Hello,

We assemble ATVs and need a tire gripper with tilt for the hand-guided, air-balanced lift arms on our line. Operators now lift the wheels from the floor by hand and hold them against the hub. The tool should grip a wheel lying flat by its tread, stand it upright under power, and let the operator line it up with the studs. He must see the hub through the middle (at least 250 mm clear) and run the nuts while the tool still holds the wheel.

Tires are 550 to 720 mm across. The commonest is 22 x 8-10, 203 mm wide, on a 10 inch rim with four studs on 137 mm. The payload is 25 kg. Aligning takes up to one full stud pitch, 90 degrees. The tool must also swing at least 120 degrees to either side under the arm and stay where it is left, although the arm can lean by 1 degree.

The arm ends in four M10 bolts on a 90 mm circle. It supplies air at 5.5 to 7 bar and 24 V DC, and signals when it carries a load. The tool may weigh 60 kg and be 1 m wide at most. People lean on handles, so allow 300 N on one of them.

A wheel must not fall if air or power fails or a hose breaks, and nobody should be able to release one that is hanging. Hands must be away from the grip while it moves.

Use is indoors, about 300 wheels a day. We need 10 tools a year and would like to pay about 16,000 euros each.

Regards,
Production Engineering

# The design

**What the wheel asks of the tool**

The payload is 25 kg, or 245 N. Flat, the wheel loads the grip by friction. As it rises, its weight swings out on a lever, so tilt must be checked over the whole arc. At ten tools a year no casting or mould pays. The price points to plate, bar and tube, with bought air cylinders.

**Decisions**

1. **Three swinging arms hold the tread.** Two flat jaws would let the wheel shift sideways between them; three round pins centre any size. Radial slides lose on width. A cylinder with 125 mm stroke is about 250 mm long, and outside pins standing open at 393 mm radius it would reach 640 mm, and the tool would be 1.1 m wide at some roll positions. Instead each 276 mm arm pivots at 321 mm radius, and its cylinder lies along a chord to the next pivot. The lobed rotor is 847 mm across. The clear circle inside the pins runs from 503 to 757 mm.

2. **Flat cylinders supply the grip.** The oval piston has 928 mm² on the rod side. At 5.5 bar and 95% efficiency it pulls 485 N. At the closed end of the stroke, the worst place, this leaves about 336 N at each pin. Three pins then need a friction coefficient of 245 / (3 × 336) = 0.24. The controller already frees the lift at 4.9 bar, where a pin presses with 299 N and the coefficient must be 0.27. The C45 pins are knurled where they meet the tread.

3. **The pin stands in both prongs of the arm.** At 7 bar on a 720 mm tire a pin sees 715 N, 163 mm below the arm. That is 117 N m, or 112 MPa in its 22 mm spigot. The M10 screw only keeps the pin in. The arms are 7075 aluminium, milled from bar.

4. **A ring and three equal links tie the arms together.** Without them each cylinder would close at its own pace and the wheel could sit off the roll axis.

5. **Roll is by hand, on rollers round an open middle.** A central bearing would block the view, and a motor would spend money on a motion the operator must judge by eye. Twelve V guide wheels on six posts run on the edges of two rotor plates, leaving a 305 mm opening. The posts are eccentric by 0.5 mm, so the wheels can be set to the track. The range is 91 degrees, ended by two rest pads against the lower ring's neck.

6. **Two keyhole plates carry the rollers.** They stand 70 mm apart, joined by the posts and a tail block. The upper plate leaves 12.7 mm over the rotor because one grip cylinder rolls through the tail with its fittings. Rings and rotor are 6061 aluminium. Steel would nearly triple the mass of these large pieces, on the tilt's lever. The rotor is hard anodised for its track.

7. **Two air cylinders tilt the frame, one each side of the mast.** A geared motor would add cost and wiring where air is already present. A single central cylinder would need the mast's place. Two of 50 mm bore push with 2 × 1,963 mm² × 0.55 MPa × 0.95 = 2,050 N. The load below counts the wheel and about 27 kg of tilting tool, taken on the roll axis:

| Tilt | Lever | Torque available | Torque needed |
|---|---|---|---|
| 0° | 67 mm | 138 N m | 100 N m |
| 54° | 88 mm | 181 N m | 132 N m |
| 90° | 62 mm | 128 N m | 91 N m |

   The lowest margin is 1.36, near 65°. The swing uses 129 of the 130 mm stroke. A padded screw stops it flat; the cushioned end of the stroke stops it upright.

8. **The swivel hangs on two ball bearings 283 mm apart.** At the worst tilt the wheel stands 0.51 m out and the tilting parts about 0.37 m. Together they give 223 N m, or 0.8 kN on each bearing. One degree of lean turns the tool with about 4 N m. Three sprung acetal pads resist with 3 × 140 N × 0.062 m × 0.2 = 5 N m. A buffer ends the turn at 164 degrees each way, which protects the lines in the hollow spindle.

9. **Trapped air holds the wheel.** Each grip cylinder has a pilot-operated check valve on its closing port, and each tilt cylinder has one on the port that bears the load. A broken tube therefore drops nothing at once, but the trapped air leaks slowly. Closing and opening need a button held at each handle, at least 396 mm apart. Release also waits for the arm's no-load signal.

10. **"Gripped" needs two signs.** The controller wants 4.9 bar across the pistons and no reed switch reporting an empty gripper. The closing throttle sits past the pressure switch, so the switch reads what the pistons feel.

**Lines across three motions**

Air and 24 V come down the spindle to the valve box behind the column. Three conduits hang in free loops to the grip cylinders, long enough for tilt and roll together. None crosses the opening. Tilt air runs to a dual check valve on the mast, then through two tees.

**Making ten a year**

- Rings, rotor plates, link ring, links, bracket foot and yoke plates: laser-cut. Seats, tracks and countersinks are machined afterwards.
- Arms, ribs, grip rod ends, tail block and bracket web: milled from bar or plate.
- Spindle, housing, pins and posts: turned. Pivot and tilt pins are hardened and ground.
- Yoke: sawn tube and plate, welded. Bearing seats are bored and cheeks drilled in line afterwards, so weld distortion does not reach them.
- Valve box and cover: laser-cut and bent. Handlebar: bent tube.
- Wear strips: cut from acetal sheet. Rest and drag pads: turned acetal.
- Bought: cylinders, bearings, guide wheels, bushes, valves, controller and control stations.

**Assembly and service**

1. Weld, machine and powder-coat the yoke, with seats and threads masked.
2. Press the upper bearing on the spindle, slide the yoke over it, press on the lower bearing and lock the nut.
3. On the lower rotor plate fit wear strips, link ring, ribs, arms, links and cylinders. Close with the upper plate, then fit pivot pins and spring pins.
4. Push the roller posts outward onto the tracks, add both rings and set the eccentrics.
5. Fit rest pads and grip pins, hang the frame between the cheeks and connect the tilt cylinders.
6. Run the lines, set stop and throttles, then leak-test and proof-load.

A pivot pin draws out from below after one screw. With the grip pin out too, a cylinder comes off without opening the rotor. An arm needs the upper rotor plate lifted, because that plate keeps its link on the dowels.

**Check against the brief**

- Tires of 550 to 720 mm: met for reach, 503 to 757 mm. With its tread pressed in by 18 mm, a 550 mm tire leaves only about 4 mm of stroke, and the empty-gripper switch trips in the last 2 mm. Soft tires of that size are to be tested.
- Payload of 25 kg: tilt torque met by calculation, at least 1.36 times. Grip friction on wet or worn tread is to be tested.
- Clear view of 250 mm: missed. The opening is 305 mm, but with the wheel upright the mast and both tilt cylinders stand behind it, so the operator looks in from the side. The yoke must be changed, and the tilt cylinders, valve box and conduits moved, to leave a clear window of at least 250 mm behind the opening. Height, mass and loads then have to be worked out again.
- Nuts run while gripped: missed for a straight nutrunner. Upright, the mast stands 98 mm behind the ring and about 320 mm from the nuts. An angle nutrunner with an extension must come in from the side; a straight one does not fit. The window in the yoke must also let a straight one in.
- Stud alignment of 90 degrees: met, 91, which leaves 1 degree for tolerances.
- Swing of 120 degrees: met, 164. Holding at 1 degree of lean: met by calculation; pad friction is to be tested.
- Arm interface: met, four M10 on 90 mm, 5.5 to 7 bar, 24 V.
- Mass of 60 kg: met by estimate for the model, 48 kg, or 53 kg when the pieces are summed, which leaves 7 kg for the changed yoke and the lock; to be weighed.
- Width of 1 m: met, 847 mm.
- 300 N on a handle: met for static load in the 25.4 × 3 mm tube, about 70 MPa at the mount plate against a yield of 235 MPa. Not shown for that plate: over its upper support it sees much the same if its full width carries, but about 200 MPa if only the 51 mm on the gusset does. Its stress there, and the fatigue of the welds on tube and plate, must be worked out before release.
- No release under load: missed. The handles are interlocked, but the vent button on each grip check valve can free a hanging wheel by hand. The buttons are there so that a trapped hand can be freed without power. A hand release that also frees the lock called for below must replace them; the load itself must block it, as the arm's signal fails with the power.
- No drop on failure: missed; how long the trapped air holds is to be tested. It leaks slowly, so a wheel should be set down soon after a failure, or it can fall. The link ring must get a lock that a spring closes against opening and that the opening air lifts. Its room between the rotor plates, its play and the load on the links are still to be checked.
- Hands clear: provided for the operator, by a button at each handle; to be tested. The buttons do not keep a second person's hands away. The buyer must say whether anyone else works at the tool; if so, it needs a guard or further buttons.
- 300 wheels a day: to be tested. Bushes and wear strips are replaceable.
- Price: not costed. Manual roll, air drives, stock material and no moulds or castings serve it.

The model that follows has none of the changes called for above, and must not be released for building without them.

design.py (build123d, millimetres) builds the pieces and their assembly, and ends with product, the parts list, where each made piece names the folder of its shop programs. Its other words: bodies: what moves as one, the first standing still; joins: how the copies of a body hold; joints: a tree, each at 0 in the pose drawn; stops: copies that meet at the end of a range; loops: pins that close a linkage; couples: gears, screws, belts and cables; cables: drawn only; order: each copy with the way it comes from, and how far; show: about six seconds of the product at work; stands: false if it is held, hung or bolted down; mounted: what a wall, door or bench holds; part_of: the larger machine; carries: the load of its use; yearly: how many are made in a year; spec: the ratings, loads, sizes and flows of such a product; drives: what moves each axis; tools: tool points with their payload. Part 1 of 4:

FILE: design.py
"""Tire gripper for a hand-guided lift arm: swivel, powered tilt, manual roll and three air-driven pins."""
import functools
import math

from build123d import *

IN = 25.4
PITCH = {3: 0.5, 4: 0.7, 5: 0.8, 6: 1, 8: 1.25, 10: 1.5, 12: 1.75}
CLEAR = {3: 3.4, 4: 4.5, 5: 5.5, 6: 6.6, 8: 9, 10: 11}
SINK = 2.24  # head of an ISO 10642 screw, in diameters
LEAD = 0.5  # lead-in chamfer
EDGE = 0.3  # broken off an edge that hands meet
PLAY = 0.04  # off a shaft that slips into its hole
PRESS = 0.04  # on a bush or shaft that is pressed into its reamed hole
DOWEL_D, DOWEL_SEAT = 6, 5.97
THIN_PLATE, THICK_PLATE = 6.35, 9.53

# The wheel that is carried, 22 x 8-10, lies on the floor under the rest pads. The tool takes tires of 550 to 720.
TIRE_R, TIRE_W, LUG_H, LUGS, RIM_R, BULGE_R = 283, 8 * IN, 11, 27, 5 * IN, 208
REST_R, REST_D, REST_L = 220, IN, 52

# Tilting frame: two keyhole plates, six roller posts and the tail block
RING_R, OPENING_R = 7.5 * IN, 6 * IN
ROTOR_GAP, OVER_ROTOR, UNDER_ROTOR = 1.5 * IN, 0.5 * IN, 0.25 * IN  # the near cylinder rolls through the tail with its fittings and conduit
PLATE_Z = ROTOR_GAP / 2 + THIN_PLATE
RING_Z = {1: PLATE_Z + OVER_ROTOR, -1: PLATE_Z + UNDER_ROTOR}  # inner faces, above and below the rotor's middle
FRAME_GAP = RING_Z[1] + RING_Z[-1]
MID_Z = TIRE_W + REST_L + PLATE_Z
RING_TOP = MID_Z + RING_Z[1] + THICK_PLATE
TAIL_X, TAIL_W, TAIL_TAPER, NECK_R = -487, 2.5 * IN, 2.6, 25
NECK_X = (-224, -244)  # the lower tail narrows here, to let the pins come close
BLOCK_L = 2.25 * IN
TAIL_SCREWS = [(x, y) for x in (-479, -457) for y in (-24, 24)]
TAIL_DOWELS = [(-437, 0)]
BLOCK_TAP, BLOCK_DOWEL_DEPTH = 12, 9
POST_CIRCLE_R, POSTS = 171, 6
POST_D, JOURNAL_D = 0.625 * IN, 0.375 * IN
POST_PILOT_D, POST_PILOT, POST_SEAT, POST_TAP = 8.5, 2, 2.5, 12
ECCENTRIC, TOMMY_D, TOMMY_Z = 0.5, 4, -7  # a post is turned on its pilots until its wheels meet the track
WHEEL_D, WHEEL_W, WHEEL_ROOT_R, WHEEL_RACE_D = 30.7, 11.1, 12.7, 17  # size 2 V guide wheel
SPACER_D = 0.625 * IN

# Rotor, in the frame of one lobe: x runs out through the arm's pivot
LOBES, ROLL_AT = 3, -31.3
ROLL_RANGE = (-83, 8)  # one pitch of four studs; it ends before a pin reaches the tail
PIVOT_R, CORNER_R, SWEEP_R = 321, 14, 256
TIP_R, TIP_ANGLE, TIP_POST_D = 16, 272, 1.25 * IN
BAY_R, BAY_ANGLE, BAY_FILLET, SCOOP_ANGLE = 211, 40, 18, 20
TRACK_R, TRACK_LAND = POST_CIRCLE_R + WHEEL_ROOT_R + 0.1, 0.75
RIB_PIN_R, RIB_PIN_ANGLE, RIB_SCREW_R, RIB_SCREW_ANGLE = 203, 35.7, 219, 30.4  # from the middle of a bay
RIB_R, RIB_END_R, RIB_END_ANGLES, RIB_FILLETS = (193, 204), 227, (26.5, 37.6), (3, 7, 10)
RIB_PIN_L, ROTOR_TAP, PAD_TAP = 50, 13, 12
PILOT_D, PILOT_L, PILOT_SEAT, POST_PLAY = 0.375 * IN, 1.2, 1.5, 0.3  # tip posts and spacer pins only hold the plates apart
SPACER_PIN_XY, SPACER_PIN_D = (333, -115), 0.375 * IN
PIVOT_D, PIVOT_SEAT, PIVOT_TAP, PIVOT_SINK_D = 16, 4, 16, 9.5
PIVOT_HEAD_D, PIVOT_HEAD_L, PIVOT_FLATS, PIVOT_RELIEF = 0.875 * IN, 4, 19, (15.4, 1.1)
STRIP_T, STRIP_W, STRIP_ANGLES, STRIP_SCREW_R, STRIP_SCREW_ANGLES = 3, 28, (229, 267), 236, (232, 248, 264)
PAD_GRIP = 13
PAD_HOLE, PAD_BORE, PAD_SLEEVE = 8.6, 13, (6.4, 8.5, PAD_GRIP, 12.5, 1)
DRAG_X, DRAG_THREAD, DRAG_PITCH, DRAG_D, DRAG_PAD_L = -193, 16, 1.5, 10, 18  # four turns of fine thread, which bear only the spring
CUP_D, CUP_HEAD, CUP_THREAD_L = 0.875 * IN, 25, 9
SPRING_D, SPRING_WIRE, SPRING_COILS, SPRING_FREE, SPRING_FITTED = 9.4, 1.6, 7, 27, 20  # 140 N: one holds 5 N m of roll, three as much of swivel

# Arms, pins and their flat cylinders
ARM_L, ARM_W, ARM_H, ARM_AT = 276, 32, 1.25 * IN, 235.2
GRIP_SPARE = 10  # stroke that is left on this tire
FORK_W, FORK_DEPTHS = 13.7, (11, 17)  # the pivot's fork
ARM_BUSH = (PIVOT_D, 22, 9, 28, 3)  # ISO 4379 F: bore, outside, length under the flange, flange, its thickness
PIN_D, PIN_L, PIN_NOSE_R, PIN_TAP = 1.125 * IN, 234, 11, 16
PIN_KNURL = (-40, -214)  # where the pin meets the tread
PIN_CONE, PIN_FLATS, PIN_FLATS_Z = (-1, -7), 24, (-10, -24)
SPIGOT_D, SPIGOT_CAP = 22, 3  # the pin stands in both prongs of the fork, and its screw only keeps it in
SPIGOT_LAND, SPIGOT_RELIEF = 4, 0.2  # the spigot is crowned between the prongs, so that the rod end can rock on it
FLAT_W, FLAT_H, FLAT_BORE, FLAT_ROD_D, GRIP_STROKE = 54, 32, (47, 25), 12, 125
CLEVIS_X, BARREL_X, BORE_X, HEAD_X, NOSE_X = 30, 52, 82, 244, 281  # from the rear eye
FLAT_PORTS_X, FLAT_GROOVE_Y, FLAT_SCREW = (66, 262), 14, (22.5, 11.5)
EYE_T, EYE_SHANK, EYE_BUSH = 13, (25, 18), (SPIGOT_D, 25, 12)  # the grip's rod end
ROD_THREAD, ROD_PITCH, ROD_THREAD_X, ROD_FLATS, ROD_FLATS_X = 10, 1.25, (-13.5, -31), 10, -36.5  # M10x1.25 male, from the middle of the rod end
PORT_D, PORT_PITCH, PORT_DEPTH, FITTING_Z, FITTING_REACH = 9.73, 0.907, 6, 10.5, 17  # G1/8
FITTING_H, CHECK_REACH, PILOT_Y, PILOT_Z, PILOT_REACH = 17, 36, 8, 5.5, 10
REAR_TURNS, CHECK_TURNS = (180, 13, 100), (193, 130, -38)
REAR_PILOT_TURNS, CHECK_PILOT_TURNS = (162, -20, 175), (18, -25, 90)
RISER_L, REAR_RISERS, CHECK_RISERS = 42, (0, 1, 1), (0, 1, 0)
TUBE_D, PILOT_TUBE_D, CONDUIT_D, FEED_D, SLIM_CONDUIT_D, SLEEVE_D, CORD_D = 6, 3.2, 20, 18, 13, 26, 6
SOCKET_D, CUFF_L, GRIP_RUN, TILT_RUN = 11, 5, 175, 135
SWITCH_X, SWITCH_L = 97, 26  # trips in the last 2 of the closing stroke

# A ring between the rotor plates and three equal links tie the arms together, so that the pins centre the wheel
LINK_RING_R, LUG_R, LUG_FILLET = (181, 196.8), 205, 7
LINK_L, LINK_W, LINK_AT, LINK_RECESS, LINK_RECESS_X = 167, 20, 220, 4.2, (170, 233)
LINK_PIN_D, LINK_PIN_SEAT, LINK_BUSH_D, LINK_BUSH_L, ARM_DOWEL_DEPTH = 10, 9.97, 12, 6, 15
GROOVE_R, GROOVE_W = 197, 6.8  # in the ribs, which guide the ring

# Tilt joint
TILT_X, TILT_Z, TILT_RANGE = -196, RING_TOP + 44, (0, 90)
CRANK_X, CRANK_Z = -268, RING_TOP + 100
WEB_T, WEB_R, WEB_REAR_X, WEB_RISER_X, WEB_FILLET = 1.25 * IN, 19, -278, -238, 10
FOOT_X, FOOT_W = (-281, -177), (82, 96)
FOOT_BOLTS = [(x, side * y) for x, y in ((-267, 30), (-187, 38)) for side in (-1, 1)]
WEB_SCREWS_X, WEB_DOWELS_X, WEB_TAP, WEB_DOWEL_DEPTH = (-262, -192), (-243, -211), 13, 10
DOWEL_SLOT = (7, DOWEL_D + PLAY)  # in foot and ring: the rear dowel locates them, and the front one only clocks them
TILT_PIN_D, TILT_BOLT_HOLE, TILT_BOLT_L, TILT_BOLT_THREAD = 16, 10.2, 75, 26
TILT_BUSH = (TILT_PIN_D, 22, 12, 28, 3)  # ISO 4379 F
SHAFT_D, SHAFT_COLLAR_D, SHAFT_COLLAR_L, SHAFT_TAP = 20, 0.875 * IN, 4, 24
CYLINDER_Y, EYE_X, EYE_Z = 80, -292, RING_TOP + 412
SQUARE, TILT_BORE, TILT_ROD_D, TILT_STROKE = 65, 50, 20, 130
CAP_Z, TUBE_Z, SPIGOT_Z, FLOOR_Z, MOUTH_Z = -41, -63, -78, -234, -263  # from the upper eye
TILT_PORTS_Z, TILT_GROOVE, FRONT_GROOVE, CAP_SCREW, CAP_RECESS = (-76, -245), -9, -18, 23.25, 8
TILT_EYE = (12, 32, 12, 16, 22, 54)  # ISO 12240-4 M12
TILT_NUT_Z, EYE_WASHER = 28, (13, 24, 2.5)

# Yoke
WALL, KNEE_TUBE, KNEE_Z, KNEE_ANGLE, DROP_Z = 0.125 * IN, 1.5 * IN, RING_TOP + 135, 45, RING_TOP + 66
MAST_X, MAST_SIZE, MAST_Z, TUBE_R = -282, (2.5 * IN, 2 * IN), (RING_TOP + 155, RING_TOP + 480), 6
CHEEK_R, CHEEK_TOP = 20, RING_TOP + 125
SLEEVE_BAR_D, SLEEVE_HOLE_D = 1.125 * IN, 28.7
STOP_HEAD, STOP_PAD = 5.3, 5
CHECK_BLOCK, CHECK_Z, CHECK_SCREWS = (40, 24, 36), RING_TOP + 282, (-10, 10)
TEE_D, TEE_RUN, TEE_Z, TEE_SCREW = 11, 19, RING_TOP + 352, (9, -9)
GUSSET_Z = (RING_TOP + 320, RING_TOP + 455)

# Swivel
SWIVEL_X, HOUSING_Z, HOUSING_L = -375, RING_TOP + 242, 344
COLLAR_D, COLUMN_D, COLUMN_BORE, COLLARS = 3.5 * IN, 3 * IN, 2.5 * IN, (58, 54)
LOWER_BEARING, UPPER_BEARING = (40, 68, 15, 49), (45, 75, 16, 54)  # 6008 and 6009: bore, outside, width, inner ring
JOURNAL_PRESS, SEAT_PLAY, END_FLOAT = 0.015, 0.02, 0.3  # m5 journals, H7 seats
LOWER_SEAT, UPPER_SEAT = 31, 46
MOUTH_D, MOUTH_L = 70, 15  # room for the socket that sets the locknut
RIM_CIRCLE_R, RIM_TAP, COVER_T, COVER_HOLE_D = 39.7, 9, 3.04, 24
SPINDLE_D, SPINDLE_BORE, SPINDLE_WAIST_D, SPINDLE_COLLAR = 2 * IN, 0.875 * IN, 37, (44.6, 6)
SPINDLE_THREAD_L, SPINDLE_RELIEF, KEYWAY = 11, (37.6, 3), (6.35, 17.2, 14)  # the keyway's width, floor and length
LOCKNUT, TAB_WASHER = (40, 1.5, 58, 9), (62, 1.25, 6, 13)  # KM8; MB8: outside, thickness, tab width, tabs
FLANGE_D, FLANGE_T, FLANGE_PCD, FLANGE_SEAT_D, SPINDLE_SINK = 140, 12, 90, 42, 2
SWIVEL_DRAG_R, DRAG_RING_R, DRAG_LUG_R, DRAG_PLATE_HOLE = 62, 55, 15, 89.3
EAR_W, EAR_R, BUFFER_R, BUFFER_D, BUFFER_BOLT = 16, 96, 88, 32, (12, 20, 10, 16)  # ISO 7379 12x20, M10
CONNECTOR_THREAD = (25, 1.5, 10)

# Handlebar and valve box: x across, y up, z away from the mount plate
MOUNT_W, MOUNT_Z = 152, (RING_TOP + 305, RING_TOP + 562)
BAR_D, BAR_WALL, BAR_W, BAR_REACH, BAR_R, BAR_Z, HANDLE_L = IN, 3, 460, 275, 3 * IN, RING_TOP + 548, 125
STATION, STATION_BACK, STATION_UP, STATION_PITCH, STATION_SCREW_X = (104, 38, 38), 78, 36, 32, 46  # under each thumb
STATION_T, STATION_HOLE, STATION_BOSS_R = 3.04, 25.8, 19
BOX_Z, BOX_W, BOX_H, BOX_D, BOX_T, BOX_LIP, BOX_BEND_R = RING_TOP + 440, 200, 180, 90, 1.9, 22, 2
BOX_SCREWS = [(x, y) for x in (-62, 62) for y in (-66, 66)]
LID_SCREWS = [(x, y) for x in (-75, 75) for y in (-76, 76)]
LAMP_X, STOP_X, RESET_X, CORD_X, CORD_THREAD, PANEL_Z, BUTTON_D = -42, 0, 42, 80, 16, 55, 22
GLANDS = [(-30, 24, 25), (-60, 56, 32), (0, 56, 32), (30, 24, 25), (60, 56, 32)]  # x, z and thread
MANIFOLD, MANIFOLD_Y, MANIFOLD_SCREW_X, PORT_SPACING, COLLET_L = (152, 36, 36), -26, 44, 15, 3
VALVE, VALVE_X, SENSOR, SENSOR_X = (22, 44, 28), (-25, 0, 25), (22, 30, 30), 63  # dump, grip and tilt valve; pressure switch
THROTTLE_FLATS, THROTTLE_L, THROTTLE_SCREW = 13, 14, (5, 5)  # on the grip valve's own exhaust
CONTROLLER, CONTROLLER_Y, CONTROLLER_SCREW_X = (125, 40, 70), 26, 56

WHEEL_Z = (ROTOR_GAP + THIN_PLATE) / 2
SPACER_L = {way: z - WHEEL_Z - WHEEL_W / 2 for way, z in RING_Z.items()}
SPIGOT_L = ARM_H - SPIGOT_CAP
LINK_Z = ARM_H / 2 - LINK_RECESS  # the ring's top and the floor of the arms' recess, on which the links lie
TIRE_Z = TIRE_W / 2
FOOT_TOP = RING_TOP + THICK_PLATE
MAST_FRONT, MAST_REAR = MAST_X + MAST_SIZE[0] / 2, MAST_X - MAST_SIZE[0] / 2
GUSSET_REACH = MAST_REAR - SWIVEL_X
MOUNT_X = SWIVEL_X - GUSSET_REACH
SHAFT_L = 2 * CYLINDER_Y - TILT_EYE[3]
CHEEK_Y = KNEE_TUBE / 2 + THICK_PLATE
DIAGONAL_L = (TILT_X - MAST_FRONT) / math.sin(math.radians(KNEE_ANGLE))
HOUSING_TOP = HOUSING_Z + HOUSING_L
BEARING_Z = (HOUSING_Z + LOWER_SEAT - LOWER_BEARING[2], HOUSING_TOP - UPPER_SEAT + END_FLOAT)
LOCKNUT_Z = BEARING_Z[0] - TAB_WASHER[1] - LOCKNUT[3]
SPINDLE_Z = LOCKNUT_Z - LOCKNUT[1]
FLANGE_Z = HOUSING_TOP + UNDER_ROTOR
SPINDLE_L = FLANGE_Z + FLANGE_T - SPINDLE_SINK - SPINDLE_Z
SWIVEL_END = 180 - math.degrees(math.asin((EAR_W + BUFFER_D) / 2 / BUFFER_R))
UP = (Align.CENTER, Align.CENTER, Align.MIN)
DOWN = (Align.CENTER, Align.CENTER, Align.MAX)


def polar(radius, angle, about=(0, 0)):
    return about[0] + radius * math.cos(math.radians(angle)), about[1] + radius * math.sin(math.radians(angle))


def turned(point, angle):
    return polar(math.hypot(*point), math.degrees(math.atan2(point[1], point[0])) + angle)


def each_lobe(*points):
    return [turned(point, 360 / LOBES * k) for k in range(LOBES) for point in points]


def crossing(angle_a, distance_a, angle_b, distance_b):
    """Where two lines meet, each given by its normal and its distance from the origin."""
    (ax, ay), (bx, by) = polar(1, angle_a), polar(1, angle_b)
    return (distance_a * by - distance_b * ay) / (ax * by - ay * bx), (ax * distance_b - bx * distance_a) / (ax * by - ay * bx)


def tail_half(x):
    return TAIL_W / 2 + (x - TAIL_X) * math.tan(math.radians(TAIL_TAPER))


def arm_opening(length):
    """The angle at a pivot between its arm and the next pivot, with a cylinder of that length."""
    side = 2 * PIVOT_R * math.sin(math.pi / LOBES)
    return math.degrees(math.acos((side ** 2 + ARM_L ** 2 - length ** 2) / (2 * side * ARM_L)))


def bearing_of(point, seen_from=(0, 0)):
    return math.degrees(math.atan2(point[1] - seen_from[1], point[0] - seen_from[0]))


def tilt_length(angle):
    """From eye to eye of a tilt cylinder, with the frame turned up by that angle."""
    return math.dist(turned((CRANK_X - TILT_X, CRANK_Z - TILT_Z), angle), (EYE_X - TILT_X, EYE_Z - TILT_Z))


PIVOT_XY = (PIVOT_R, 0)
TIP_XY = polar(SWEEP_R - TIP_R, TIP_ANGLE, PIVOT_XY)
PIN_XY = polar(ARM_L, ARM_AT, PIVOT_XY)
ANCHOR_XY = polar(PIVOT_R, -360 / LOBES)
GRIP_L = math.dist(PIN_XY, ANCHOR_XY)
GRIP_ANGLE = bearing_of(PIN_XY, ANCHOR_XY)
GRIP_SHUT = GRIP_L - GRIP_SPARE
GRIP_RANGE = [round(arm_opening(length) - arm_opening(GRIP_L), 1) for length in (GRIP_SHUT + 0.2, GRIP_SHUT + GRIP_STROKE - 0.2)]
TILT_L = tilt_length(0)
TILT_SPARE = TILT_STROKE - (tilt_length(TILT_RANGE[1]) - TILT_L)  # upright is the cushioned end of the stroke
TILT_LEAN = math.degrees(math.atan2(CRANK_X - EYE_X, EYE_Z - CRANK_Z))
WEB_HOLE_XY, WEB_SLOT_XY = ((x, 0) for x in WEB_DOWELS_X)
POST_XY = [polar(POST_CIRCLE_R, 360 / POSTS * k) for k in range(POSTS)]
STRIP_SCREWS = [polar(STRIP_SCREW_R, angle, PIVOT_XY) for angle in STRIP_SCREW_ANGLES]
RIM_SCREWS = [polar(RIM_CIRCLE_R, angle) for angle in (0, 120, 240)]
FLANGE_HOLES = [polar(FLANGE_PCD / 2, angle) for angle in (45, 135, 225, 315)]
SWIVEL_DRAGS = [polar(SWIVEL_DRAG_R, angle) for angle in (0, 120, 240)]

# Two rest pads end the roll, one on each side of the lower ring's neck.
NECK_ANGLE = (360 / LOBES - (ROLL_RANGE[1] - ROLL_RANGE[0])) / 2
NECK_W = 2 * polar(REST_R, NECK_ANGLE)[1] - REST_D
REST_XY = polar(REST_R, NECK_ANGLE - 180 - ROLL_AT - ROLL_RANGE[0])

# A rib stands behind each bay, in the frame of its own middle: pinned at both ends, screwed from above at one and from below at both.
RIB_TURN = BAY_ANGLE - 360 / LOBES
RIB_PINS = [polar(RIB_PIN_R, side * RIB_PIN_ANGLE) for side in (-1, 1)]
RIB_SCREWS = {way: polar(RIB_SCREW_R, way * RIB_SCREW_ANGLE) for way in (1, -1)}
RIB_PAD_XY = turned(REST_XY, -RIB_TURN)
PIN_HOLES = [turned(point, RIB_TURN) for point in RIB_PINS]
ROTOR_SCREWS = {way: [turned(point, RIB_TURN), TIP_XY] for way, point in RIB_SCREWS.items()}

LINK_XY = polar(LINK_AT, ARM_AT, PIVOT_XY)
LINK_R = math.hypot(*LINK_XY)
LUG_ANGLE = bearing_of(LINK_XY) + math.degrees(math.acos((LINK_R ** 2 + LUG_R ** 2 - LINK_L ** 2) / (2 * LINK_R * LUG_R)))
LINK_ANGLE = bearing_of(LINK_XY, polar(LUG_R, LUG_ANGLE))


# ---------------------------------------------------------------- features that recur

def drill_depth(size, depth):
    return depth + 3 * PITCH[size]


@functools.cache
def blind_hole(diameter, depth, thread=0, thread_depth=0):
    """A drilled hole with its point, along -z, tapped if a thread is given."""
    point = diameter / 2 / math.tan(math.radians(59))
    mouth = [(thread / 2, 0), (thread / 2, -thread_depth), (diameter / 2, -thread_depth)] if thread else [(diameter / 2, 0)]
    with BuildPart() as hole:
        with BuildSketch(Plane.XZ):
            Polygon((0, 0), (0, -depth - point), (diameter / 2, -depth), *mouth[::-1], align=None)
        revolve(axis=Axis.Z)
    return hole.part


def tapped_hole(size, depth):
    return blind_hole(round(size - PITCH[size], 1), drill_depth(size, depth), size, depth)


def countersunk(size):
    CounterSinkHole(CLEAR[size] / 2, SINK * size / 2, counter_sink_angle=90)


def deburred(diameter):
    CounterSinkHole(diameter / 2, diameter / 2 + EDGE, counter_sink_angle=90)


def facing(z, way):
    """A plane at height z that looks up (1) or down (-1) and keeps x."""
    return Plane((0, 0, z), x_dir=(1, 0, 0), z_dir=(0, 0, way))


def under(points):
    """Points as a plane that looks down sees them."""
    return [(x, -y) for x, y in points]


def half_section(*points):
    """The sketch of a turned piece from (radius, height) corners."""
    with BuildSketch(Plane.XZ) as section:
        with BuildLine():
            Polyline(*points, close=True)
        make_face()
    return section.sketch


def sector(radii, angles, about=(0, 0)):
    with BuildSketch() as outline:
        with BuildLine():
            inner, outer = (CenterArc(about, r, angles[0], angles[1] - angles[0]) for r in radii)
            Line(inner @ 0, outer @ 0)
            Line(inner @ 1, outer @ 1)
        make_face()
    return outline.sketch


def at_radius(outline, radius):
    return [v for v in outline.vertices() if abs(math.hypot(v.X, v.Y) - radius) < 0.01]


def both_ends(*points):
    """The corners of a turned piece that is the same at both ends, from those of its upper half."""
    return [(0, points[-1][1]), (0, -points[-1][1]), *[(r, -z) for r, z in points[::-1]], *points]


def shouldered(body_d, body_l, end_d, length):
    body, end = body_d / 2, end_d / 2
    return both_ends((body, body_l / 2 - LEAD), (body - LEAD, body_l / 2), (end, body_l / 2), (end, length / 2 - 0.3), (end - 0.3, length / 2))


def plain_pin(diameter, length):
    return both_ends((diameter / 2, length / 2 - LEAD), (diameter / 2 - LEAD, length / 2))


def tap_both_ends(size, depth, length):
    with Locations(facing(length / 2, 1), facing(-length / 2, -1)):
        add(tapped_hole(size, depth), mode=Mode.SUBTRACT)


# ---------------------------------------------------------------- tilting frame

@functools.cache
def ring_outline():
    with BuildSketch() as outline:
        Circle(RING_R)
        Polygon((TAIL_X, -TAIL_W / 2), (0, -tail_half(0)), (0, tail_half(0)), (TAIL_X, TAIL_W / 2), align=None)
        fillet([v for v in outline.vertices() if TAIL_X + 1 < v.X < 0], NECK_R)
        fillet(outline.vertices().group_by(Axis.X)[0], 2)
        Circle(OPENING_R, mode=Mode.SUBTRACT)
    return outline.sketch


@functools.cache
def lower_ring_outline():
    side = [(TAIL_X, TAIL_W / 2), (NECK_X[1], TAIL_W / 2), (NECK_X[0], NECK_W / 2), (0, NECK_W / 2)]
    with BuildSketch() as outline:
        Circle(RING_R)
        Polygon(*under(side), *side[::-1], align=None)
        fillet([v for v in at_radius(outline, RING_R) if v.X < 0], NECK_R)
        fillet([v for v in outline.vertices() if NECK_X[1] - 1 < v.X < NECK_X[0] + 1], 12)
        fillet(outline.vertices().group_by(Axis.X)[0], 2)
        Circle(OPENING_R, mode=Mode.SUBTRACT)
    return outline.sketch


def ring_plate(outline):
    """What both rings share: z = 0 is the face toward the rotor."""
    with BuildPart() as ring:
        extrude(outline, THICK_PLATE, dir=(0, 0, 1))
        with Locations(Plane.XY.offset(THICK_PLATE)), Locations(*POST_XY, *TAIL_SCREWS):
            countersunk(5)
        with Locations(*POST_XY):
            Hole(POST_PILOT_D / 2, POST_SEAT)
        with Locations(*TAIL_DOWELS):
            Hole(DOWEL_D / 2)
    return ring.part


@functools.cache
def dowel_slot():
    with BuildSketch() as outline:
        with Locations(WEB_SLOT_XY):
            SlotOverall(*DOWEL_SLOT)
    return outline.sketch


def make_upper_ring():
    with BuildPart() as ring:
        add(ring_plate(ring_outline()))
        with Locations(facing(0, -1)), Locations(*FOOT_BOLTS):
            countersunk(8)
        with Locations(WEB_HOLE_XY):
            Hole(DOWEL_D / 2)
        extrude(dowel_slot(), THICK_PLATE, mode=Mode.SUBTRACT)
    return ring.part


def make_lower_ring():
    with BuildPart() as ring:
        add(ring_plate(lower_ring_outline()))
        with Locations((DRAG_X, 0)):
            Hole(DRAG_THREAD / 2)
    return ring.part


@functools.cache
def block_outline():
    with BuildSketch() as outline:
        with Locations((TAIL_X + BLOCK_L / 2, 0)):
            RectangleRounded(BLOCK_L, TAIL_W, 2)
    return outline.sketch


def make_tail_block():
    with BuildPart() as block:
        extrude(block_outline(), FRAME_GAP / 2, both=True)
        with Locations(facing(FRAME_GAP / 2, 1), facing(-FRAME_GAP / 2, -1)):
            with Locations(*TAIL_SCREWS):
                add(tapped_hole(5, BLOCK_TAP), mode=Mode.SUBTRACT)
            with Locations(*TAIL_DOWELS):
                add(blind_hole(DOWEL_SEAT, BLOCK_DOWEL_DEPTH), mode=Mode.SUBTRACT)
    return block.part


JOURNAL_END = {way: z - 0.3 for way, z in RING_Z.items()}
POST_END = {way: z + POST_PILOT for way, z in RING_Z.items()}


def post_section(way):
    """One half of a roller post, from its body out to the end of its journal."""
    body, journal, shoulder = POST_D / 2, (JOURNAL_D - PLAY) / 2, WHEEL_Z - WHEEL_W / 2
    return [(r, way * z) for r, z in ((body, shoulder - LEAD), (body - LEAD, shoulder), (journal, shoulder), (journal, JOURNAL_END[way]))]


def make_roller_post():
    """Its pilots and threads lie off the wheels' axis; it is turned by a bar in the cross hole and locked by its two screws."""
    with BuildPart() as post:
        revolve(half_section((0, -JOURNAL_END[-1]), *post_section(-1)[::-1], *post_section(1), (0, JOURNAL_END[1])), Axis.Z)
        for way, end in POST_END.items():
            with Locations(Pos(ECCENTRIC, 0) * facing(way * end, way).location):
                Cylinder((POST_PILOT_D - 0.1) / 2, end - JOURNAL_END[way], align=DOWN)
                add(tapped_hole(5, POST_TAP), mode=Mode.SUBTRACT)
        with Locations(Plane.XZ), Locations((0, TOMMY_Z)):
            Hole(TOMMY_D / 2)
    return post.part


SPACER_BORE = 9.7


def spacer_ring(length):
    with BuildPart() as spacer:
        Cylinder(SPACER_D / 2, length, align=UP)
        chamfer(spacer.edges().filter_by(GeomType.CIRCLE), LEAD)
        Hole(SPACER_BORE / 2)
    return spacer.part


def make_wheel_spacer():
    return spacer_ring(SPACER_L[-1])


def make_long_spacer():
    return spacer_ring(SPACER_L[1])


DRAG_BORE_DEPTH = DRAG_PAD_L + SPRING_FITTED - UNDER_ROTOR - (THICK_PLATE - CUP_THREAD_L)
DRAG_CUP = [(0, -CUP_HEAD), (CUP_D / 2 - 1, -CUP_HEAD), (CUP_D / 2, 1 - CUP_HEAD), (CUP_D / 2, -LEAD), (CUP_D / 2 - LEAD, 0), (6.8, 0), (6.8, 3),
            (DRAG_THREAD / 2, 3), (DRAG_THREAD / 2, CUP_THREAD_L - 1), (DRAG_THREAD / 2 - 1, CUP_THREAD_L), (0, CUP_THREAD_L)]


def make_drag_cup():
    with BuildPart() as cup:
        revolve(half_section(*DRAG_CUP), Axis.Z)
        with Locations((0, 0, CUP_THREAD_L)):
            Hole(DRAG_D / 2, DRAG_BORE_DEPTH)
    return cup.part


DRAG_PAD = plain_pin(DRAG_D - 0.2, DRAG_PAD_L)


def make_drag_pad():
    with BuildPart() as pad:
        revolve(half_section(*DRAG_PAD), Axis.Z)
    return pad.part


def make_drag_spring():
    with BuildPart() as spring:
        Cylinder(SPRING_D / 2, SPRING_FITTED, align=UP)
        Hole(SPRING_D / 2 - SPRING_WIRE)
    return spring.part


@functools.cache
def foot_outline():
    with BuildSketch() as outline:
        Polygon((FOOT_X[0], -FOOT_W[0] / 2), (FOOT_X[1], -FOOT_W[1] / 2), (FOOT_X[1], FOOT_W[1] / 2), (FOOT_X[0], FOOT_W[0] / 2), align=None)
        fillet(outline.vertices(), 6)
    return outline.sketch


def make_bracket_foot():
    with BuildPart() as foot:
        extrude(foot_outline(), THICK_PLATE)
        with Locations(*FOOT_BOLTS):
            Hole(CLEAR[8] / 2)
        with Locations(WEB_HOLE_XY):
            Hole(DOWEL_D / 2)
        extrude(dowel_slot(), THICK_PLATE, mode=Mode.SUBTRACT)
        with Locations(facing(0, -1)), Locations(*[(x, 0) for x in WEB_SCREWS_X]):
            countersunk(8)
    return foot.part


CRANK_XY = (CRANK_X - TILT_X, CRANK_Z - TILT_Z)
WEB_BASE = FOOT_TOP - TILT_Z


@functools.cache
def web_outline():
    """About the tilt axis: a boss there, and a riser with the boss of the crank."""
    rear, riser = WEB_REAR_X - TILT_X, WEB_RISER_X - TILT_X
    with BuildSketch() as outline:
        with BuildLine():
            Line((rear, WEB_BASE), (WEB_R, WEB_BASE))
            Line((WEB_R, WEB_BASE), (WEB_R, 0))
            CenterArc((0, 0), WEB_R, 0, 90)
            Line((0, WEB_R), (riser, WEB_R))
            front, back = (math.degrees(math.atan2(y - CRANK_XY[1], x - CRANK_XY[0]) + way * math.acos(WEB_R / math.dist((x, y), CRANK_XY)))
                           for x, y, way in ((riser, WEB_R, 1), (rear, WEB_BASE, -1)))
            boss = CenterArc(CRANK_XY, WEB_R, front, (back - front) % 360)
            Line((riser, WEB_R), boss @ 0)
            Line(boss @ 1, (rear, WEB_BASE))
        make_face()
        fillet(outline.vertices().sort_by_distance((riser, WEB_R, 0))[0], WEB_FILLET)
    return outline.sketch


def make_bracket_web():
    with BuildPart() as web:
        extrude(web_outline(), WEB_T / 2, both=True)
        Hole(TILT_BUSH[1] / 2)
        with Locations(CRANK_XY):
            Hole(SHAFT_D / 2)
        chamfer([e for e in web.edges().filter_by(GeomType.CIRCLE) if e.is_closed], LEAD)
        with Locations(Plane.XZ.offset(-WEB_BASE)):
            with Locations(*[(x - TILT_X, 0) for x in WEB_SCREWS_X]):
                add(tapped_hole(8, WEB_TAP), mode=Mode.SUBTRACT)
            with Locations(*[(x - TILT_X, 0) for x in WEB_DOWELS_X]):
                add(blind_hole(DOWEL_SEAT, WEB_DOWEL_DEPTH), mode=Mode.SUBTRACT)
    return web.part


SHANK_R, SEAT_R = SHAFT_D / 2 - 0.2, (SHAFT_D + PRESS) / 2
CRANK_SHAFT = [(0, -SHAFT_L / 2), (SHANK_R - 1, -SHAFT_L / 2), (SHANK_R, 1 - SHAFT_L / 2), (SHANK_R, -WEB_T / 2 - 1), (SEAT_R, -WEB_T / 2), (SEAT_R, WEB_T / 2),
               (SHAFT_COLLAR_D / 2, WEB_T / 2), (SHAFT_COLLAR_D / 2, WEB_T / 2 + SHAFT_COLLAR_L), (SHANK_R, WEB_T / 2 + SHAFT_COLLAR_L + 2),
               (SHANK_R, SHAFT_L / 2 - 1), (SHANK_R - 1, SHAFT_L / 2), (0, SHAFT_L / 2)]


def make_crank_shaft():
    with BuildPart() as shaft:
        revolve(half_section(*CRANK_SHAFT), Axis.Z)
        tap_both_ends(12, SHAFT_TAP, SHAFT_L)
    return shaft.part


TILT_PIN = plain_pin(TILT_PIN_D - PLAY, KNEE_TUBE)


def make_tilt_pin():
    """Hollow and as long as the fork is wide: the bolt clamps both cheeks on its ends, and the bushes turn on it."""
    with BuildPart() as pin:
        revolve(half_section(*TILT_PIN), Axis.Z)
        Hole(TILT_BOLT_HOLE / 2)
    return pin.part


# ---------------------------------------------------------------- rotor

@functools.cache
def rotor_outline():
    """Three lobes, each with an edge that its pin sweeps along, and three bays for the cylinders."""
    step = 360 / LOBES
    flank = TIP_ANGLE + math.degrees(math.acos((CORNER_R - TIP_R) / (SWEEP_R - TIP_R))) - 360
    scoop = 90 + SCOOP_ANGLE
    notch = crossing(BAY_ANGLE, BAY_R, scoop, polar(PIVOT_R, scoop)[0] + CORNER_R)
    root_angle = BAY_ANGLE - step - math.degrees(math.acos((BAY_R - polar(PIVOT_R, BAY_ANGLE - step)[0]) / SWEEP_R))
    root = polar(SWEEP_R, root_angle, PIVOT_XY)
    with BuildSketch() as outline:
        with BuildLine():
            for angle in (step * k for k in range(LOBES)):
                sweep = CenterArc(turned(PIVOT_XY, angle), SWEEP_R, root_angle + angle, (TIP_ANGLE - root_angle) % 360)
                tip = CenterArc(turned(TIP_XY, angle), TIP_R, TIP_ANGLE + angle, (flank - TIP_ANGLE) % 360)
                corner = CenterArc(turned(PIVOT_XY, angle), CORNER_R, flank + angle, scoop - flank)
                Line(tip @ 1, corner @ 0)
                Polyline(corner @ 1, turned(notch, angle), turned(root, angle + step))
        make_face()
        fillet([v for v in outline.vertices() if min(math.dist((v.X, v.Y), p) for p in each_lobe(notch, root)) < 0.1], BAY_FILLET)
    return outline.sketch


def lobed_plate(way):
    """What both plates share: z = 0 is the inner face, from which the V track is measured, and the plate lies above (1) or below (-1) it."""
    land, flank = TRACK_R + TRACK_LAND / 2, TRACK_R + THIN_PLATE / 2
    seen = list if way > 0 else under
    with BuildPart() as plate:
        extrude(rotor_outline(), THIN_PLATE, dir=(0, 0, way))
        chamfer(plate.edges().filter_by(Plane.XY), EDGE)
        revolve(half_section((0, 0), (flank, 0), (land, way * (THIN_PLATE - TRACK_LAND) / 2), (land, way * (THIN_PLATE + TRACK_LAND) / 2),
                             (flank, way * THIN_PLATE), (0, way * THIN_PLATE)), Axis.Z, mode=Mode.SUBTRACT)
        with Locations(facing(way * THIN_PLATE, way)), Locations(*seen(each_lobe(*ROTOR_SCREWS[way]))):
            countersunk(5)
        with Locations(*each_lobe(TIP_XY)):
            Hole(PILOT_D / 2, PILOT_SEAT)
        with Locations(facing(way * THIN_PLATE, way)), Locations(*seen(each_lobe(*PIN_HOLES, SPACER_PIN_XY))):
            deburred(DOWEL_D)
    return plate.part


def make_upper_rotor_plate():
    with BuildPart() as plate:
        add(lobed_plate(1))
        with Locations(*each_lobe(PIVOT_XY)):
            Hole(PIVOT_D / 2, PIVOT_SEAT)
            with Locations(Plane.XY.offset(THIN_PLATE)):
                CounterSinkHole(PIVOT_SINK_D / 2, SINK * 6 / 2, counter_sink_angle=90)
    return plate.part


def make_lower_rotor_plate():
    with BuildPart() as plate:
        add(lobed_plate(-1))
        with Locations(*each_lobe(PIVOT_XY)):
            Hole(PIVOT_D / 2)
        with Locations(facing(-THIN_PLATE, -1)), Locations(*under(each_lobe(*STRIP_SCREWS))):
            deburred(3)
        with Locations(*each_lobe(REST_XY)):
            Hole(CLEAR[6] / 2)
    return plate.part


@functools.cache
def rib_outline():
    start, end = RIB_END_ANGLES
    with BuildSketch() as outline:
        add(sector(RIB_R, (-start, start)))
        for angles in ((start, end), (-end, -start)):
            add(sector((RIB_R[0], RIB_END_R), angles))
        fillet([v for v in at_radius(outline, RIB_R[0]) if abs(bearing_of((v.X, v.Y))) > start + 1], RIB_FILLETS[0])
        fillet(at_radius(outline, RIB_END_R), RIB_FILLETS[1])
        fillet(at_radius(outline, RIB_R[1]), RIB_FILLETS[2])
    return outline.sketch


GROOVE_Z = LINK_Z - THIN_PLATE / 2


def make_rotor_rib():
    """Takes the shear that the grip puts between the rotor plates, and guides the link ring."""
    with BuildPart() as rib:
        extrude(rib_outline(), ROTOR_GAP / 2, both=True)
        with Locations((0, 0, GROOVE_Z)):
            Cylinder(GROOVE_R, GROOVE_W, mode=Mode.SUBTRACT)
        with Locations(*RIB_PINS):
            Hole(DOWEL_D / 2)
        for way, point in RIB_SCREWS.items():
            with Locations(Pos(*point) * facing(way * ROTOR_GAP / 2, way).location):
                add(tapped_hole(5, ROTOR_TAP), mode=Mode.SUBTRACT)
        with Locations(Pos(*RIB_PAD_XY) * facing(-ROTOR_GAP / 2, -1).location):
            add(tapped_hole(6, PAD_TAP), mode=Mode.SUBTRACT)
    return rib.part


LUGS_XY = each_lobe((LUG_R, 0))


@functools.cache
def link_ring_outline():
    with BuildSketch() as outline:
        Circle(LINK_RING_R[1])
        with PolarLocations(LUG_R - LINK_W / 2, LOBES):
            SlotCenterToCenter(LINK_W, LINK_W)
        fillet(at_radius(outline, LINK_RING_R[1]), LUG_FILLET)
        Circle(LINK_RING_R[0], mode=Mode.SUBTRACT)
    return outline.sketch


def make_link_ring():
    with BuildPart() as ring:
        extrude(link_ring_outline(), THIN_PLATE, dir=(0, 0, 1))
        with Locations(*LUGS_XY):
            Hole(LINK_PIN_SEAT / 2)
    return ring.part


LINK_EYES = [(0, 0), (LINK_L, 0)]


@functools.cache
def link_outline():
    with BuildSketch() as outline:
        with Locations((LINK_L / 2, 0)):
            SlotCenterToCenter(LINK_L, LINK_W)
    return outline.sketch


def make_grip_link():
    """Drops over a dowel in the ring and one in the arm; the upper rotor plate keeps it on."""
    with BuildPart() as link:
        extrude(link_outline(), THIN_PLATE)
        with Locations(*LINK_EYES):
            Hole(LINK_BUSH_D / 2)
    return link.part


TIP_POST_L = ROTOR_GAP + 2 * PILOT_L
TIP_POST = shouldered(TIP_POST_D, ROTOR_GAP, PILOT_D - POST_PLAY, TIP_POST_L)
SPACER_PIN = shouldered(SPACER_PIN_D, ROTOR_GAP, DOWEL_D - POST_PLAY, 2 * PLATE_Z - 0.2)
PIVOT_L, PIVOT_SHANK_R = THIN_PLATE + ROTOR_GAP + PIVOT_SEAT, (PIVOT_D - PLAY) / 2
PIVOT_HEAD = [(PIVOT_HEAD_D / 2 - LEAD, -PIVOT_HEAD_L), (PIVOT_HEAD_D / 2, LEAD - PIVOT_HEAD_L), (PIVOT_HEAD_D / 2, 0)]


def make_tip_post():
    with BuildPart() as post:
        revolve(half_section(*TIP_POST), Axis.Z)
        tap_both_ends(5, ROTOR_TAP, TIP_POST_L)
    return post.part


def make_spacer_pin():
    with BuildPart() as pin:
        revolve(half_section(*SPACER_PIN), Axis.Z)
    return pin.part


def make_pivot_pin():
    neck, relief = PIVOT_RELIEF[0] / 2, PIVOT_RELIEF[1]
    with BuildPart() as pin:
        revolve(half_section((0, -PIVOT_HEAD_L), *PIVOT_HEAD, (neck, 0), (neck, relief), (PIVOT_SHANK_R, relief), (PIVOT_SHANK_R, PIVOT_L - 0.3),
                             (PIVOT_SHANK_R - 0.3, PIVOT_L), (0, PIVOT_L)), Axis.Z)
        Box(2 * PIVOT_HEAD_D, PIVOT_FLATS, 3 * PIVOT_L, mode=Mode.INTERSECT)
        with Locations((0, 0, PIVOT_L)):
            add(tapped_hole(6, PIVOT_TAP), mode=Mode.SUBTRACT)
            Cone(0, PIVOT_SINK_D / 2, PIVOT_SINK_D / 2, align=DOWN, mode=Mode.SUBTRACT)
    return pin.part


@functools.cache
def strip_outline():
    with BuildSketch() as outline:
        add(sector((SWEEP_R - STRIP_W, SWEEP_R), STRIP_ANGLES, PIVOT_XY))
        fillet(outline.vertices(), 2)
    return outline.sketch


def make_wear_strip():
    with BuildPart() as strip:
        extrude(strip_outline(), STRIP_T, dir=(0, 0, 1))
        with Locations(Plane.XY.offset(STRIP_T)), Locations(*STRIP_SCREWS):
            countersunk(3)
    return strip.part


REST_PAD = [(0, -REST_L), (REST_D / 2 - 3, -REST_L), (REST_D / 2, 3 - REST_L), (REST_D / 2, -LEAD), (REST_D / 2 - LEAD, 0), (0, 0)]


def make_rest_pad():
    with BuildPart() as pad:
        revolve(half_section(*REST_PAD), Axis.Z)
        with Locations(facing(-REST_L, -1)):
            CounterBoreHole(PAD_HOLE / 2, PAD_BORE / 2, REST_L - PAD_GRIP)
    return pad.part


@functools.cache
def arm_outline():
    with BuildSketch() as outline:
        with Locations((ARM_L / 2, 0)):
            SlotCenterToCenter(ARM_L, ARM_W)
    return outline.sketch


PIN_SCREW_HOLE = 10.5
FORK_ROOTS = (FORK_DEPTHS[0], ARM_L - FORK_DEPTHS[1])


def make_arm():
    """Forked at both ends: for the next cylinder's rear eye at the pivot, and for its own rod end at the pin."""
    with BuildPart() as arm:
        extrude(arm_outline(), ARM_H / 2, both=True)
        Hole(ARM_BUSH[1] / 2)
        with Locations(facing(-ARM_H / 2, -1)), Locations((ARM_L, 0)):
            CounterBoreHole(PIN_SCREW_HOLE / 2, SPIGOT_D / 2, SPIGOT_L)
        chamfer([e for e in arm.edges() if abs(e.center().Z) > ARM_H / 2 - 0.01 and not (e.is_closed and e.radius < 6)], LEAD)
        with BuildSketch(Plane.XZ):
            with Locations((FORK_ROOTS[0] - ARM_W, 0), (FORK_ROOTS[1] + ARM_W, 0)):
                SlotCenterToCenter(2 * ARM_W, FORK_W)
            with Locations((LINK_RECESS_X[0], LINK_Z)):
                Rectangle(LINK_RECESS_X[1] - LINK_RECESS_X[0], ARM_H, align=Align.MIN)
        extrude(amount=ARM_W, both=True, mode=Mode.SUBTRACT)
        flanks = [e for e in arm.edges() if abs((e @ 0).Y) > ARM_W / 2 - 0.01 and abs((e @ 1).Y) > ARM_W / 2 - 0.01]
        forks = [e for e in flanks if abs(e.center().Z) < FORK_W / 2 + 0.01]
        floor = [e for e in flanks if abs(e.center().Z - LINK_Z) < 0.01 and e.length > ARM_W]
        lips = arm.edges().filter_by(Axis.Y).group_by(Axis.Z)[-1]
        chamfer([*forks, *floor, *lips], EDGE)
        with Locations((LINK_AT, 0, LINK_Z)):
            add(blind_hole(LINK_PIN_SEAT, ARM_DOWEL_DEPTH), mode=Mode.SUBTRACT)
    return arm.part


SPIGOT_R = (SPIGOT_D - PLAY) / 2
PIN_TOP = [(PIN_D / 2, PIN_CONE[1]), (SPIGOT_R, PIN_CONE[0]), (SPIGOT_R, SPIGOT_L - LEAD), (SPIGOT_R - LEAD, SPIGOT_L)]
HALF_CROWN = [(SPIGOT_R, SPIGOT_LAND / 2), (SPIGOT_R - SPIGOT_RELIEF, FORK_W / 2 - LEAD), (SPIGOT_R, FORK_W / 2)]
SPIGOT_CROWN = [(r, ARM_H / 2 + way * z) for way in (-1, 1) for r, z in HALF_CROWN[::way]]


def make_grip_pin():
    with BuildPart() as pin:
        revolve(half_section((0, -PIN_L), (PIN_D / 2, -PIN_L), *PIN_TOP[:2], *SPIGOT_CROWN, *PIN_TOP[2:], (0, SPIGOT_L)), Axis.Z)
        fillet(pin.edges().sort_by(Axis.Z)[0], PIN_NOSE_R)
        with Locations(*[(0, side * (PIN_FLATS + PIN_D) / 2, PIN_FLATS_Z[1]) for side in (-1, 1)]):
            Box(PIN_D, PIN_D, PIN_FLATS_Z[0] - PIN_FLATS_Z[1], align=UP, mode=Mode.SUBTRACT)
        with Locations((0, 0, SPIGOT_L)):
            add(tapped_hole(10, PIN_TAP), mode=Mode.SUBTRACT)
    return pin.part


@functools.cache
def eye_outline():
    with BuildSketch() as outline:
        Circle(ARM_W / 2)
        Rectangle(*EYE_SHANK, align=(Align.MAX, Align.CENTER))
        fillet([v for v in at_radius(outline, ARM_W / 2) if v.X < 0], 5)
        fillet(outline.vertices().group_by(Axis.X)[0], 1)
    return outline.sketch


def make_grip_rod_end():
    """Screws on the piston rod, and turns and rocks on the pin's spigot inside the arm's fork."""
    with BuildPart() as end:
        extrude(eye_outline(), EYE_T / 2, both=True)
        Hole(EYE_BUSH[1] / 2)
        chamfer([e for e in end.edges().filter_by(GeomType.CIRCLE) if e.is_closed], LEAD)
        with Locations(Plane.YZ):
            Cylinder(ROD_THREAD / 2, EYE_SHANK[0], align=DOWN, mode=Mode.SUBTRACT)
    return end.part


# ---------------------------------------------------------------- yoke and swivel

def box_tube(across, wide):
    with BuildSketch() as section:
        RectangleRounded(across, wide, TUBE_R)
        RectangleRounded(across - 2 * WALL, wide - 2 * WALL, TUBE_R - WALL, mode=Mode.SUBTRACT)
    return section.sketch


MAST_L = MAST_Z[1] - MAST_Z[0]
MAST_TAPS = [(y, z - MAST_Z[0]) for y, z in (*[(0, CHECK_Z + z) for z in CHECK_SCREWS], (TEE_SCREW[0], TEE_Z + TEE_SCREW[1]))]
SLEEVE_AT = (EYE_X - MAST_X, EYE_Z - MAST_Z[0])


def make_mast():
    with BuildPart() as mast:
        extrude(box_tube(*MAST_SIZE), MAST_L)
        with Locations(Plane.XZ), Locations(SLEEVE_AT):
            Hole(SLEEVE_HOLE_D / 2)
        with Locations(Plane.YZ.offset(MAST_SIZE[0] / 2)), Locations(*MAST_TAPS):
            Hole(4 / 2, 2 * WALL)
    return mast.part


DIAGONAL_CUTS, DROP_CUTS, DROP_L = (-KNEE_ANGLE / 2, 90 - KNEE_ANGLE), (0, KNEE_ANGLE / 2), KNEE_Z - DROP_Z


def mitred_tube(length, cuts):
    with BuildPart() as tube:
        extrude(Plane.XY.offset(-KNEE_TUBE) * box_tube(KNEE_TUBE, KNEE_TUBE), length + 2 * KNEE_TUBE)
        for z, mitre, keep in zip((0, length), cuts, (Keep.TOP, Keep.BOTTOM)):
            split(bisect_by=Plane((0, 0, z), z_dir=(-math.tan(math.radians(mitre)), 0, 1)), keep=keep)
    return tube.part


def make_diagonal():
    return mitred_tube(DIAGONAL_L, DIAGONAL_CUTS)


def make_drop_tube():
    return mitred_tube(DROP_L, DROP_CUTS)


CAP_TAP_XY = (CRANK_X - MAST_X, 0)


@functools.cache
def cap_outline():
    with BuildSketch() as outline:
        RectangleRounded(MAST_SIZE[0] - WALL, MAST_SIZE[1] - WALL, TUBE_R - WALL / 2)
    return outline.sketch

def make_mast_cap():
    with BuildPart() as cap:
        extrude(cap_outline(), THICK_PLATE)
        with Locations(CAP_TAP_XY):
            Hole(8 / 2)
    return cap.part


@functools.cache
def cheek_outline():
    with BuildSketch() as outline:
        Circle(CHEEK_R)
        Rectangle(2 * CHEEK_R, CHEEK_TOP - TILT_Z, align=(Align.CENTER, Align.MIN))
        fillet(outline.vertices().group_by(Axis.Y)[-1], 3)
    return outline.sketch


def make_cheek():
    with BuildPart() as cheek:
        extrude(cheek_outline(), THICK_PLATE)
        Hole(TILT_BOLT_HOLE / 2)
    return cheek.part


@functools.cache
def gusset_outline():
    with BuildSketch() as outline:
        Rectangle(GUSSET_REACH, MAST_SIZE[1], align=(Align.MIN, Align.CENTER))
        Circle(COLUMN_D / 2, mode=Mode.SUBTRACT)
    return outline.sketch


def make_gusset():
    with BuildPart() as gusset:
        extrude(gusset_outline(), THICK_PLATE)
    return gusset.part


CROSS_SLEEVE = both_ends((SLEEVE_BAR_D / 2, SHAFT_L / 2 - 3), (SLEEVE_BAR_D / 2 - 3, SHAFT_L / 2))


def make_cross_sleeve():
    with BuildPart() as sleeve:
        revolve(half_section(*CROSS_SLEEVE), Axis.Z)
        tap_both_ends(12, SHAFT_TAP, SHAFT_L)
    return sleeve.part


COLLAR_STEP = (COLLAR_D - COLUMN_D) / 2
HOUSING_OUTSIDE = [(COLLAR_D / 2 - LEAD, 0), (COLLAR_D / 2, LEAD), (COLLAR_D / 2, COLLARS[0]), (COLUMN_D / 2, COLLARS[0] + 2 * COLLAR_STEP),
                   (COLUMN_D / 2, HOUSING_L - COLLARS[1] - 2 * COLLAR_STEP), (COLLAR_D / 2, HOUSING_L - COLLARS[1]), (COLLAR_D / 2, HOUSING_L - LEAD), (COLLAR_D / 2 - LEAD, HOUSING_L)]
SEAT_D = [bearing[1] + SEAT_PLAY for bearing in (LOWER_BEARING, UPPER_BEARING)]
HOUSING_INSIDE = [(SEAT_D[1] / 2 + 1, HOUSING_L), (SEAT_D[1] / 2, HOUSING_L - 1), (SEAT_D[1] / 2, HOUSING_L - UPPER_SEAT), (COLUMN_BORE / 2, HOUSING_L - UPPER_SEAT),
                  (COLUMN_BORE / 2, LOWER_SEAT), (SEAT_D[0] / 2, LOWER_SEAT), (SEAT_D[0] / 2, MOUTH_L + 1), (MOUTH_D / 2, MOUTH_L), (MOUTH_D / 2, LEAD), (MOUTH_D / 2 + LEAD, 0)]


def make_swivel_housing():
    """The yoke hangs on the lower bearing, and the upper one takes a push from below; both outer rings slip in."""
    with BuildPart() as housing:
        revolve(half_section(*HOUSING_OUTSIDE, *HOUSING_INSIDE), Axis.Z)
        with Locations(facing(0, -1)), Locations(*RIM_SCREWS):
            add(tapped_hole(4, RIM_TAP), mode=Mode.SUBTRACT)
    return housing.part


@functools.cache
def drag_plate_outline():
    with BuildSketch() as outline:
        Circle(DRAG_RING_R)
        for reach, angle in ((BUFFER_R, 0), (SWIVEL_DRAG_R, 120), (SWIVEL_DRAG_R, 240)):
            SlotCenterPoint(polar(reach / 2, angle), polar(reach, angle), 2 * DRAG_LUG_R)
        fillet(at_radius(outline, DRAG_RING_R), 6)
    return outline.sketch


def make_drag_plate():
    """Round the top of the swivel housing: three drag pads bear on the carrier flange, and a buffer meets its ear."""
    with BuildPart() as plate:
        extrude(drag_plate_outline(), THICK_PLATE)
        Hole(DRAG_PLATE_HOLE / 2)
        with Locations(*SWIVEL_DRAGS):
            Hole(DRAG_THREAD / 2)
        with Locations((BUFFER_R, 0)):
            Hole(BUFFER_BOLT[2] / 2)
    return plate.part


# From the thread up: the nut clamps the lower inner ring on a collar, over which the upper bearing passes.
LOWER_SHOULDER, UPPER_SHOULDER = (z + bearing[2] - SPINDLE_Z for z, bearing in zip(BEARING_Z, (LOWER_BEARING, UPPER_BEARING)))
LOWER_R, UPPER_R = ((bearing[0] + JOURNAL_PRESS) / 2 for bearing in (LOWER_BEARING, UPPER_BEARING))
THREAD_R, RELIEF_R, RELIEF_Z = LOCKNUT[0] / 2, SPINDLE_RELIEF[0] / 2, SPINDLE_THREAD_L + SPINDLE_RELIEF[1]
COLLAR_R, COLLAR_Z, WAIST_R, UPPER_Z = SPINDLE_COLLAR[0] / 2, LOWER_SHOULDER + SPINDLE_COLLAR[1], SPINDLE_WAIST_D / 2, UPPER_SHOULDER - UPPER_BEARING[2] - 2
FLANGE_SEAT_R, FLANGE_SHOULDER = FLANGE_SEAT_D / 2 - 0.15, FLANGE_Z - SPINDLE_Z
SPINDLE_WAIST = [(COLLAR_R, COLLAR_Z), (WAIST_R, COLLAR_Z + 10), (WAIST_R, UPPER_Z - 14), (COLLAR_R, UPPER_Z - 4)]
SPINDLE_OUTSIDE = [(THREAD_R - 1.2, 0), (THREAD_R, 1.2), (THREAD_R, SPINDLE_THREAD_L), (RELIEF_R, SPINDLE_THREAD_L), (RELIEF_R, RELIEF_Z), (LOWER_R, RELIEF_Z),
                   (LOWER_R, LOWER_SHOULDER), (COLLAR_R, LOWER_SHOULDER), *SPINDLE_WAIST, (COLLAR_R, UPPER_Z - 1), (UPPER_R, UPPER_Z), (UPPER_R, UPPER_SHOULDER),
                   (SPINDLE_D / 2, UPPER_SHOULDER), (SPINDLE_D / 2, FLANGE_SHOULDER), (FLANGE_SEAT_R, FLANGE_SHOULDER), (FLANGE_SEAT_R, SPINDLE_L - 2), (FLANGE_SEAT_R - 2, SPINDLE_L)]


def make_spindle():
    thread, pitch, depth = CONNECTOR_THREAD
    width, floor, length = KEYWAY
    with BuildPart() as spindle:
        revolve(half_section(*SPINDLE_OUTSIDE, (SPINDLE_BORE / 2, SPINDLE_L), (SPINDLE_BORE / 2, 0)), Axis.Z)
        with BuildSketch(Plane.YZ.offset(floor)):
            SlotOverall(2 * length, width, rotation=90)
        extrude(amount=THREAD_R, mode=Mode.SUBTRACT)
        with Locations((0, 0, SPINDLE_L)):
            add(blind_hole(thread - pitch, depth + 8, thread, depth + 3), mode=Mode.SUBTRACT)
    return spindle.part


def disc(diameter):
    with BuildSketch() as outline:
        Circle(diameter / 2)
    return outline.sketch


@functools.cache
def flange_outline():
    with BuildSketch() as outline:
        Circle(FLANGE_D / 2)
        Rectangle(EAR_R, EAR_W, align=(Align.MAX, Align.CENTER))
        fillet(outline.vertices().filter_by_position(Axis.X, -EAR_R, -EAR_W), 2)
    return outline.sketch


def make_carrier_flange():
    """Faced square to the spindle once it is welded on, and tapped M10 for the carrier's bolts from above."""
    with BuildPart() as flange:
        extrude(flange_outline(), FLANGE_T)
        Hole(FLANGE_SEAT_D / 2)
        with Locations(*FLANGE_HOLES):
            Hole(10 / 2)
    return flange.part


def make_housing_cover():
    with BuildPart() as cover:
        extrude(disc(COLLAR_D), COVER_T)
        Hole(COVER_HOLE_D / 2)
        with Locations(*RIM_SCREWS):
            Hole(CLEAR[4] / 2)
    return cover.part


MANIFOLD_SCREWS = [(side * MANIFOLD_SCREW_X, MANIFOLD_Y) for side in (-1, 1)]
CONTROLLER_SCREWS = [(side * CONTROLLER_SCREW_X, CONTROLLER_Y) for side in (-1, 1)]


@functools.cache
def mount_outline():
    with BuildSketch() as outline:
        with Locations((0, sum(MOUNT_Z) / 2 - BOX_Z)):
            RectangleRounded(MOUNT_W, MOUNT_Z[1] - MOUNT_Z[0], 8)
    return outline.sketch


def make_mount_plate():
    with BuildPart() as plate:
        extrude(mount_outline(), THIN_PLATE)
        with Locations(*BOX_SCREWS):
            Hole(6 / 2)
        with Locations(*MANIFOLD_SCREWS, *CONTROLLER_SCREWS):
            Hole(4 / 2)
    return plate.part


def make_handlebar():
    with BuildPart() as bar:
        with BuildLine() as path:
            FilletPolyline((-BAR_REACH, -BAR_W / 2), (0, -BAR_W / 2), (0, BAR_W / 2), (-BAR_REACH, BAR_W / 2), radius=BAR_R)
        with BuildSketch(Plane((-BAR_REACH, -BAR_W / 2, 0), z_dir=(1, 0, 0))):
            Circle(BAR_D / 2)
            Circle(BAR_D / 2 - BAR_WALL, mode=Mode.SUBTRACT)
        sweep(path=path.line)
    return bar.part


STATION_SCREWS = [(side * STATION_SCREW_X, STATION_UP) for side in (-1, 1)]


@functools.cache
def station_outline():
    """About the handlebar's axis."""
    half, foot = STATION[0] / 2, STATION_UP - STATION[1] / 2
    side = [(STATION_BOSS_R, 0), (half, foot), (half, foot + STATION[1])]
    with BuildSketch() as outline:
        with BuildLine():
            Polyline(*side, *[(-x, y) for x, y in side[::-1]])
            CenterArc((0, 0), STATION_BOSS_R, 180, 180)
        make_face()
        fillet(outline.vertices(), 4)
    return outline.sketch


def make_station_plate():
    with BuildPart() as plate:
        extrude(station_outline(), STATION_T, dir=(0, 0, 1))
        Hole(STATION_HOLE / 2)
        with Locations(*STATION_SCREWS):
            Hole(CLEAR[4] / 2)
    return plate.part


CLINCH_HOLE = 5.4
PANEL_X, CORDS_X = (LAMP_X, STOP_X, RESET_X), (CORD_X, -CORD_X)
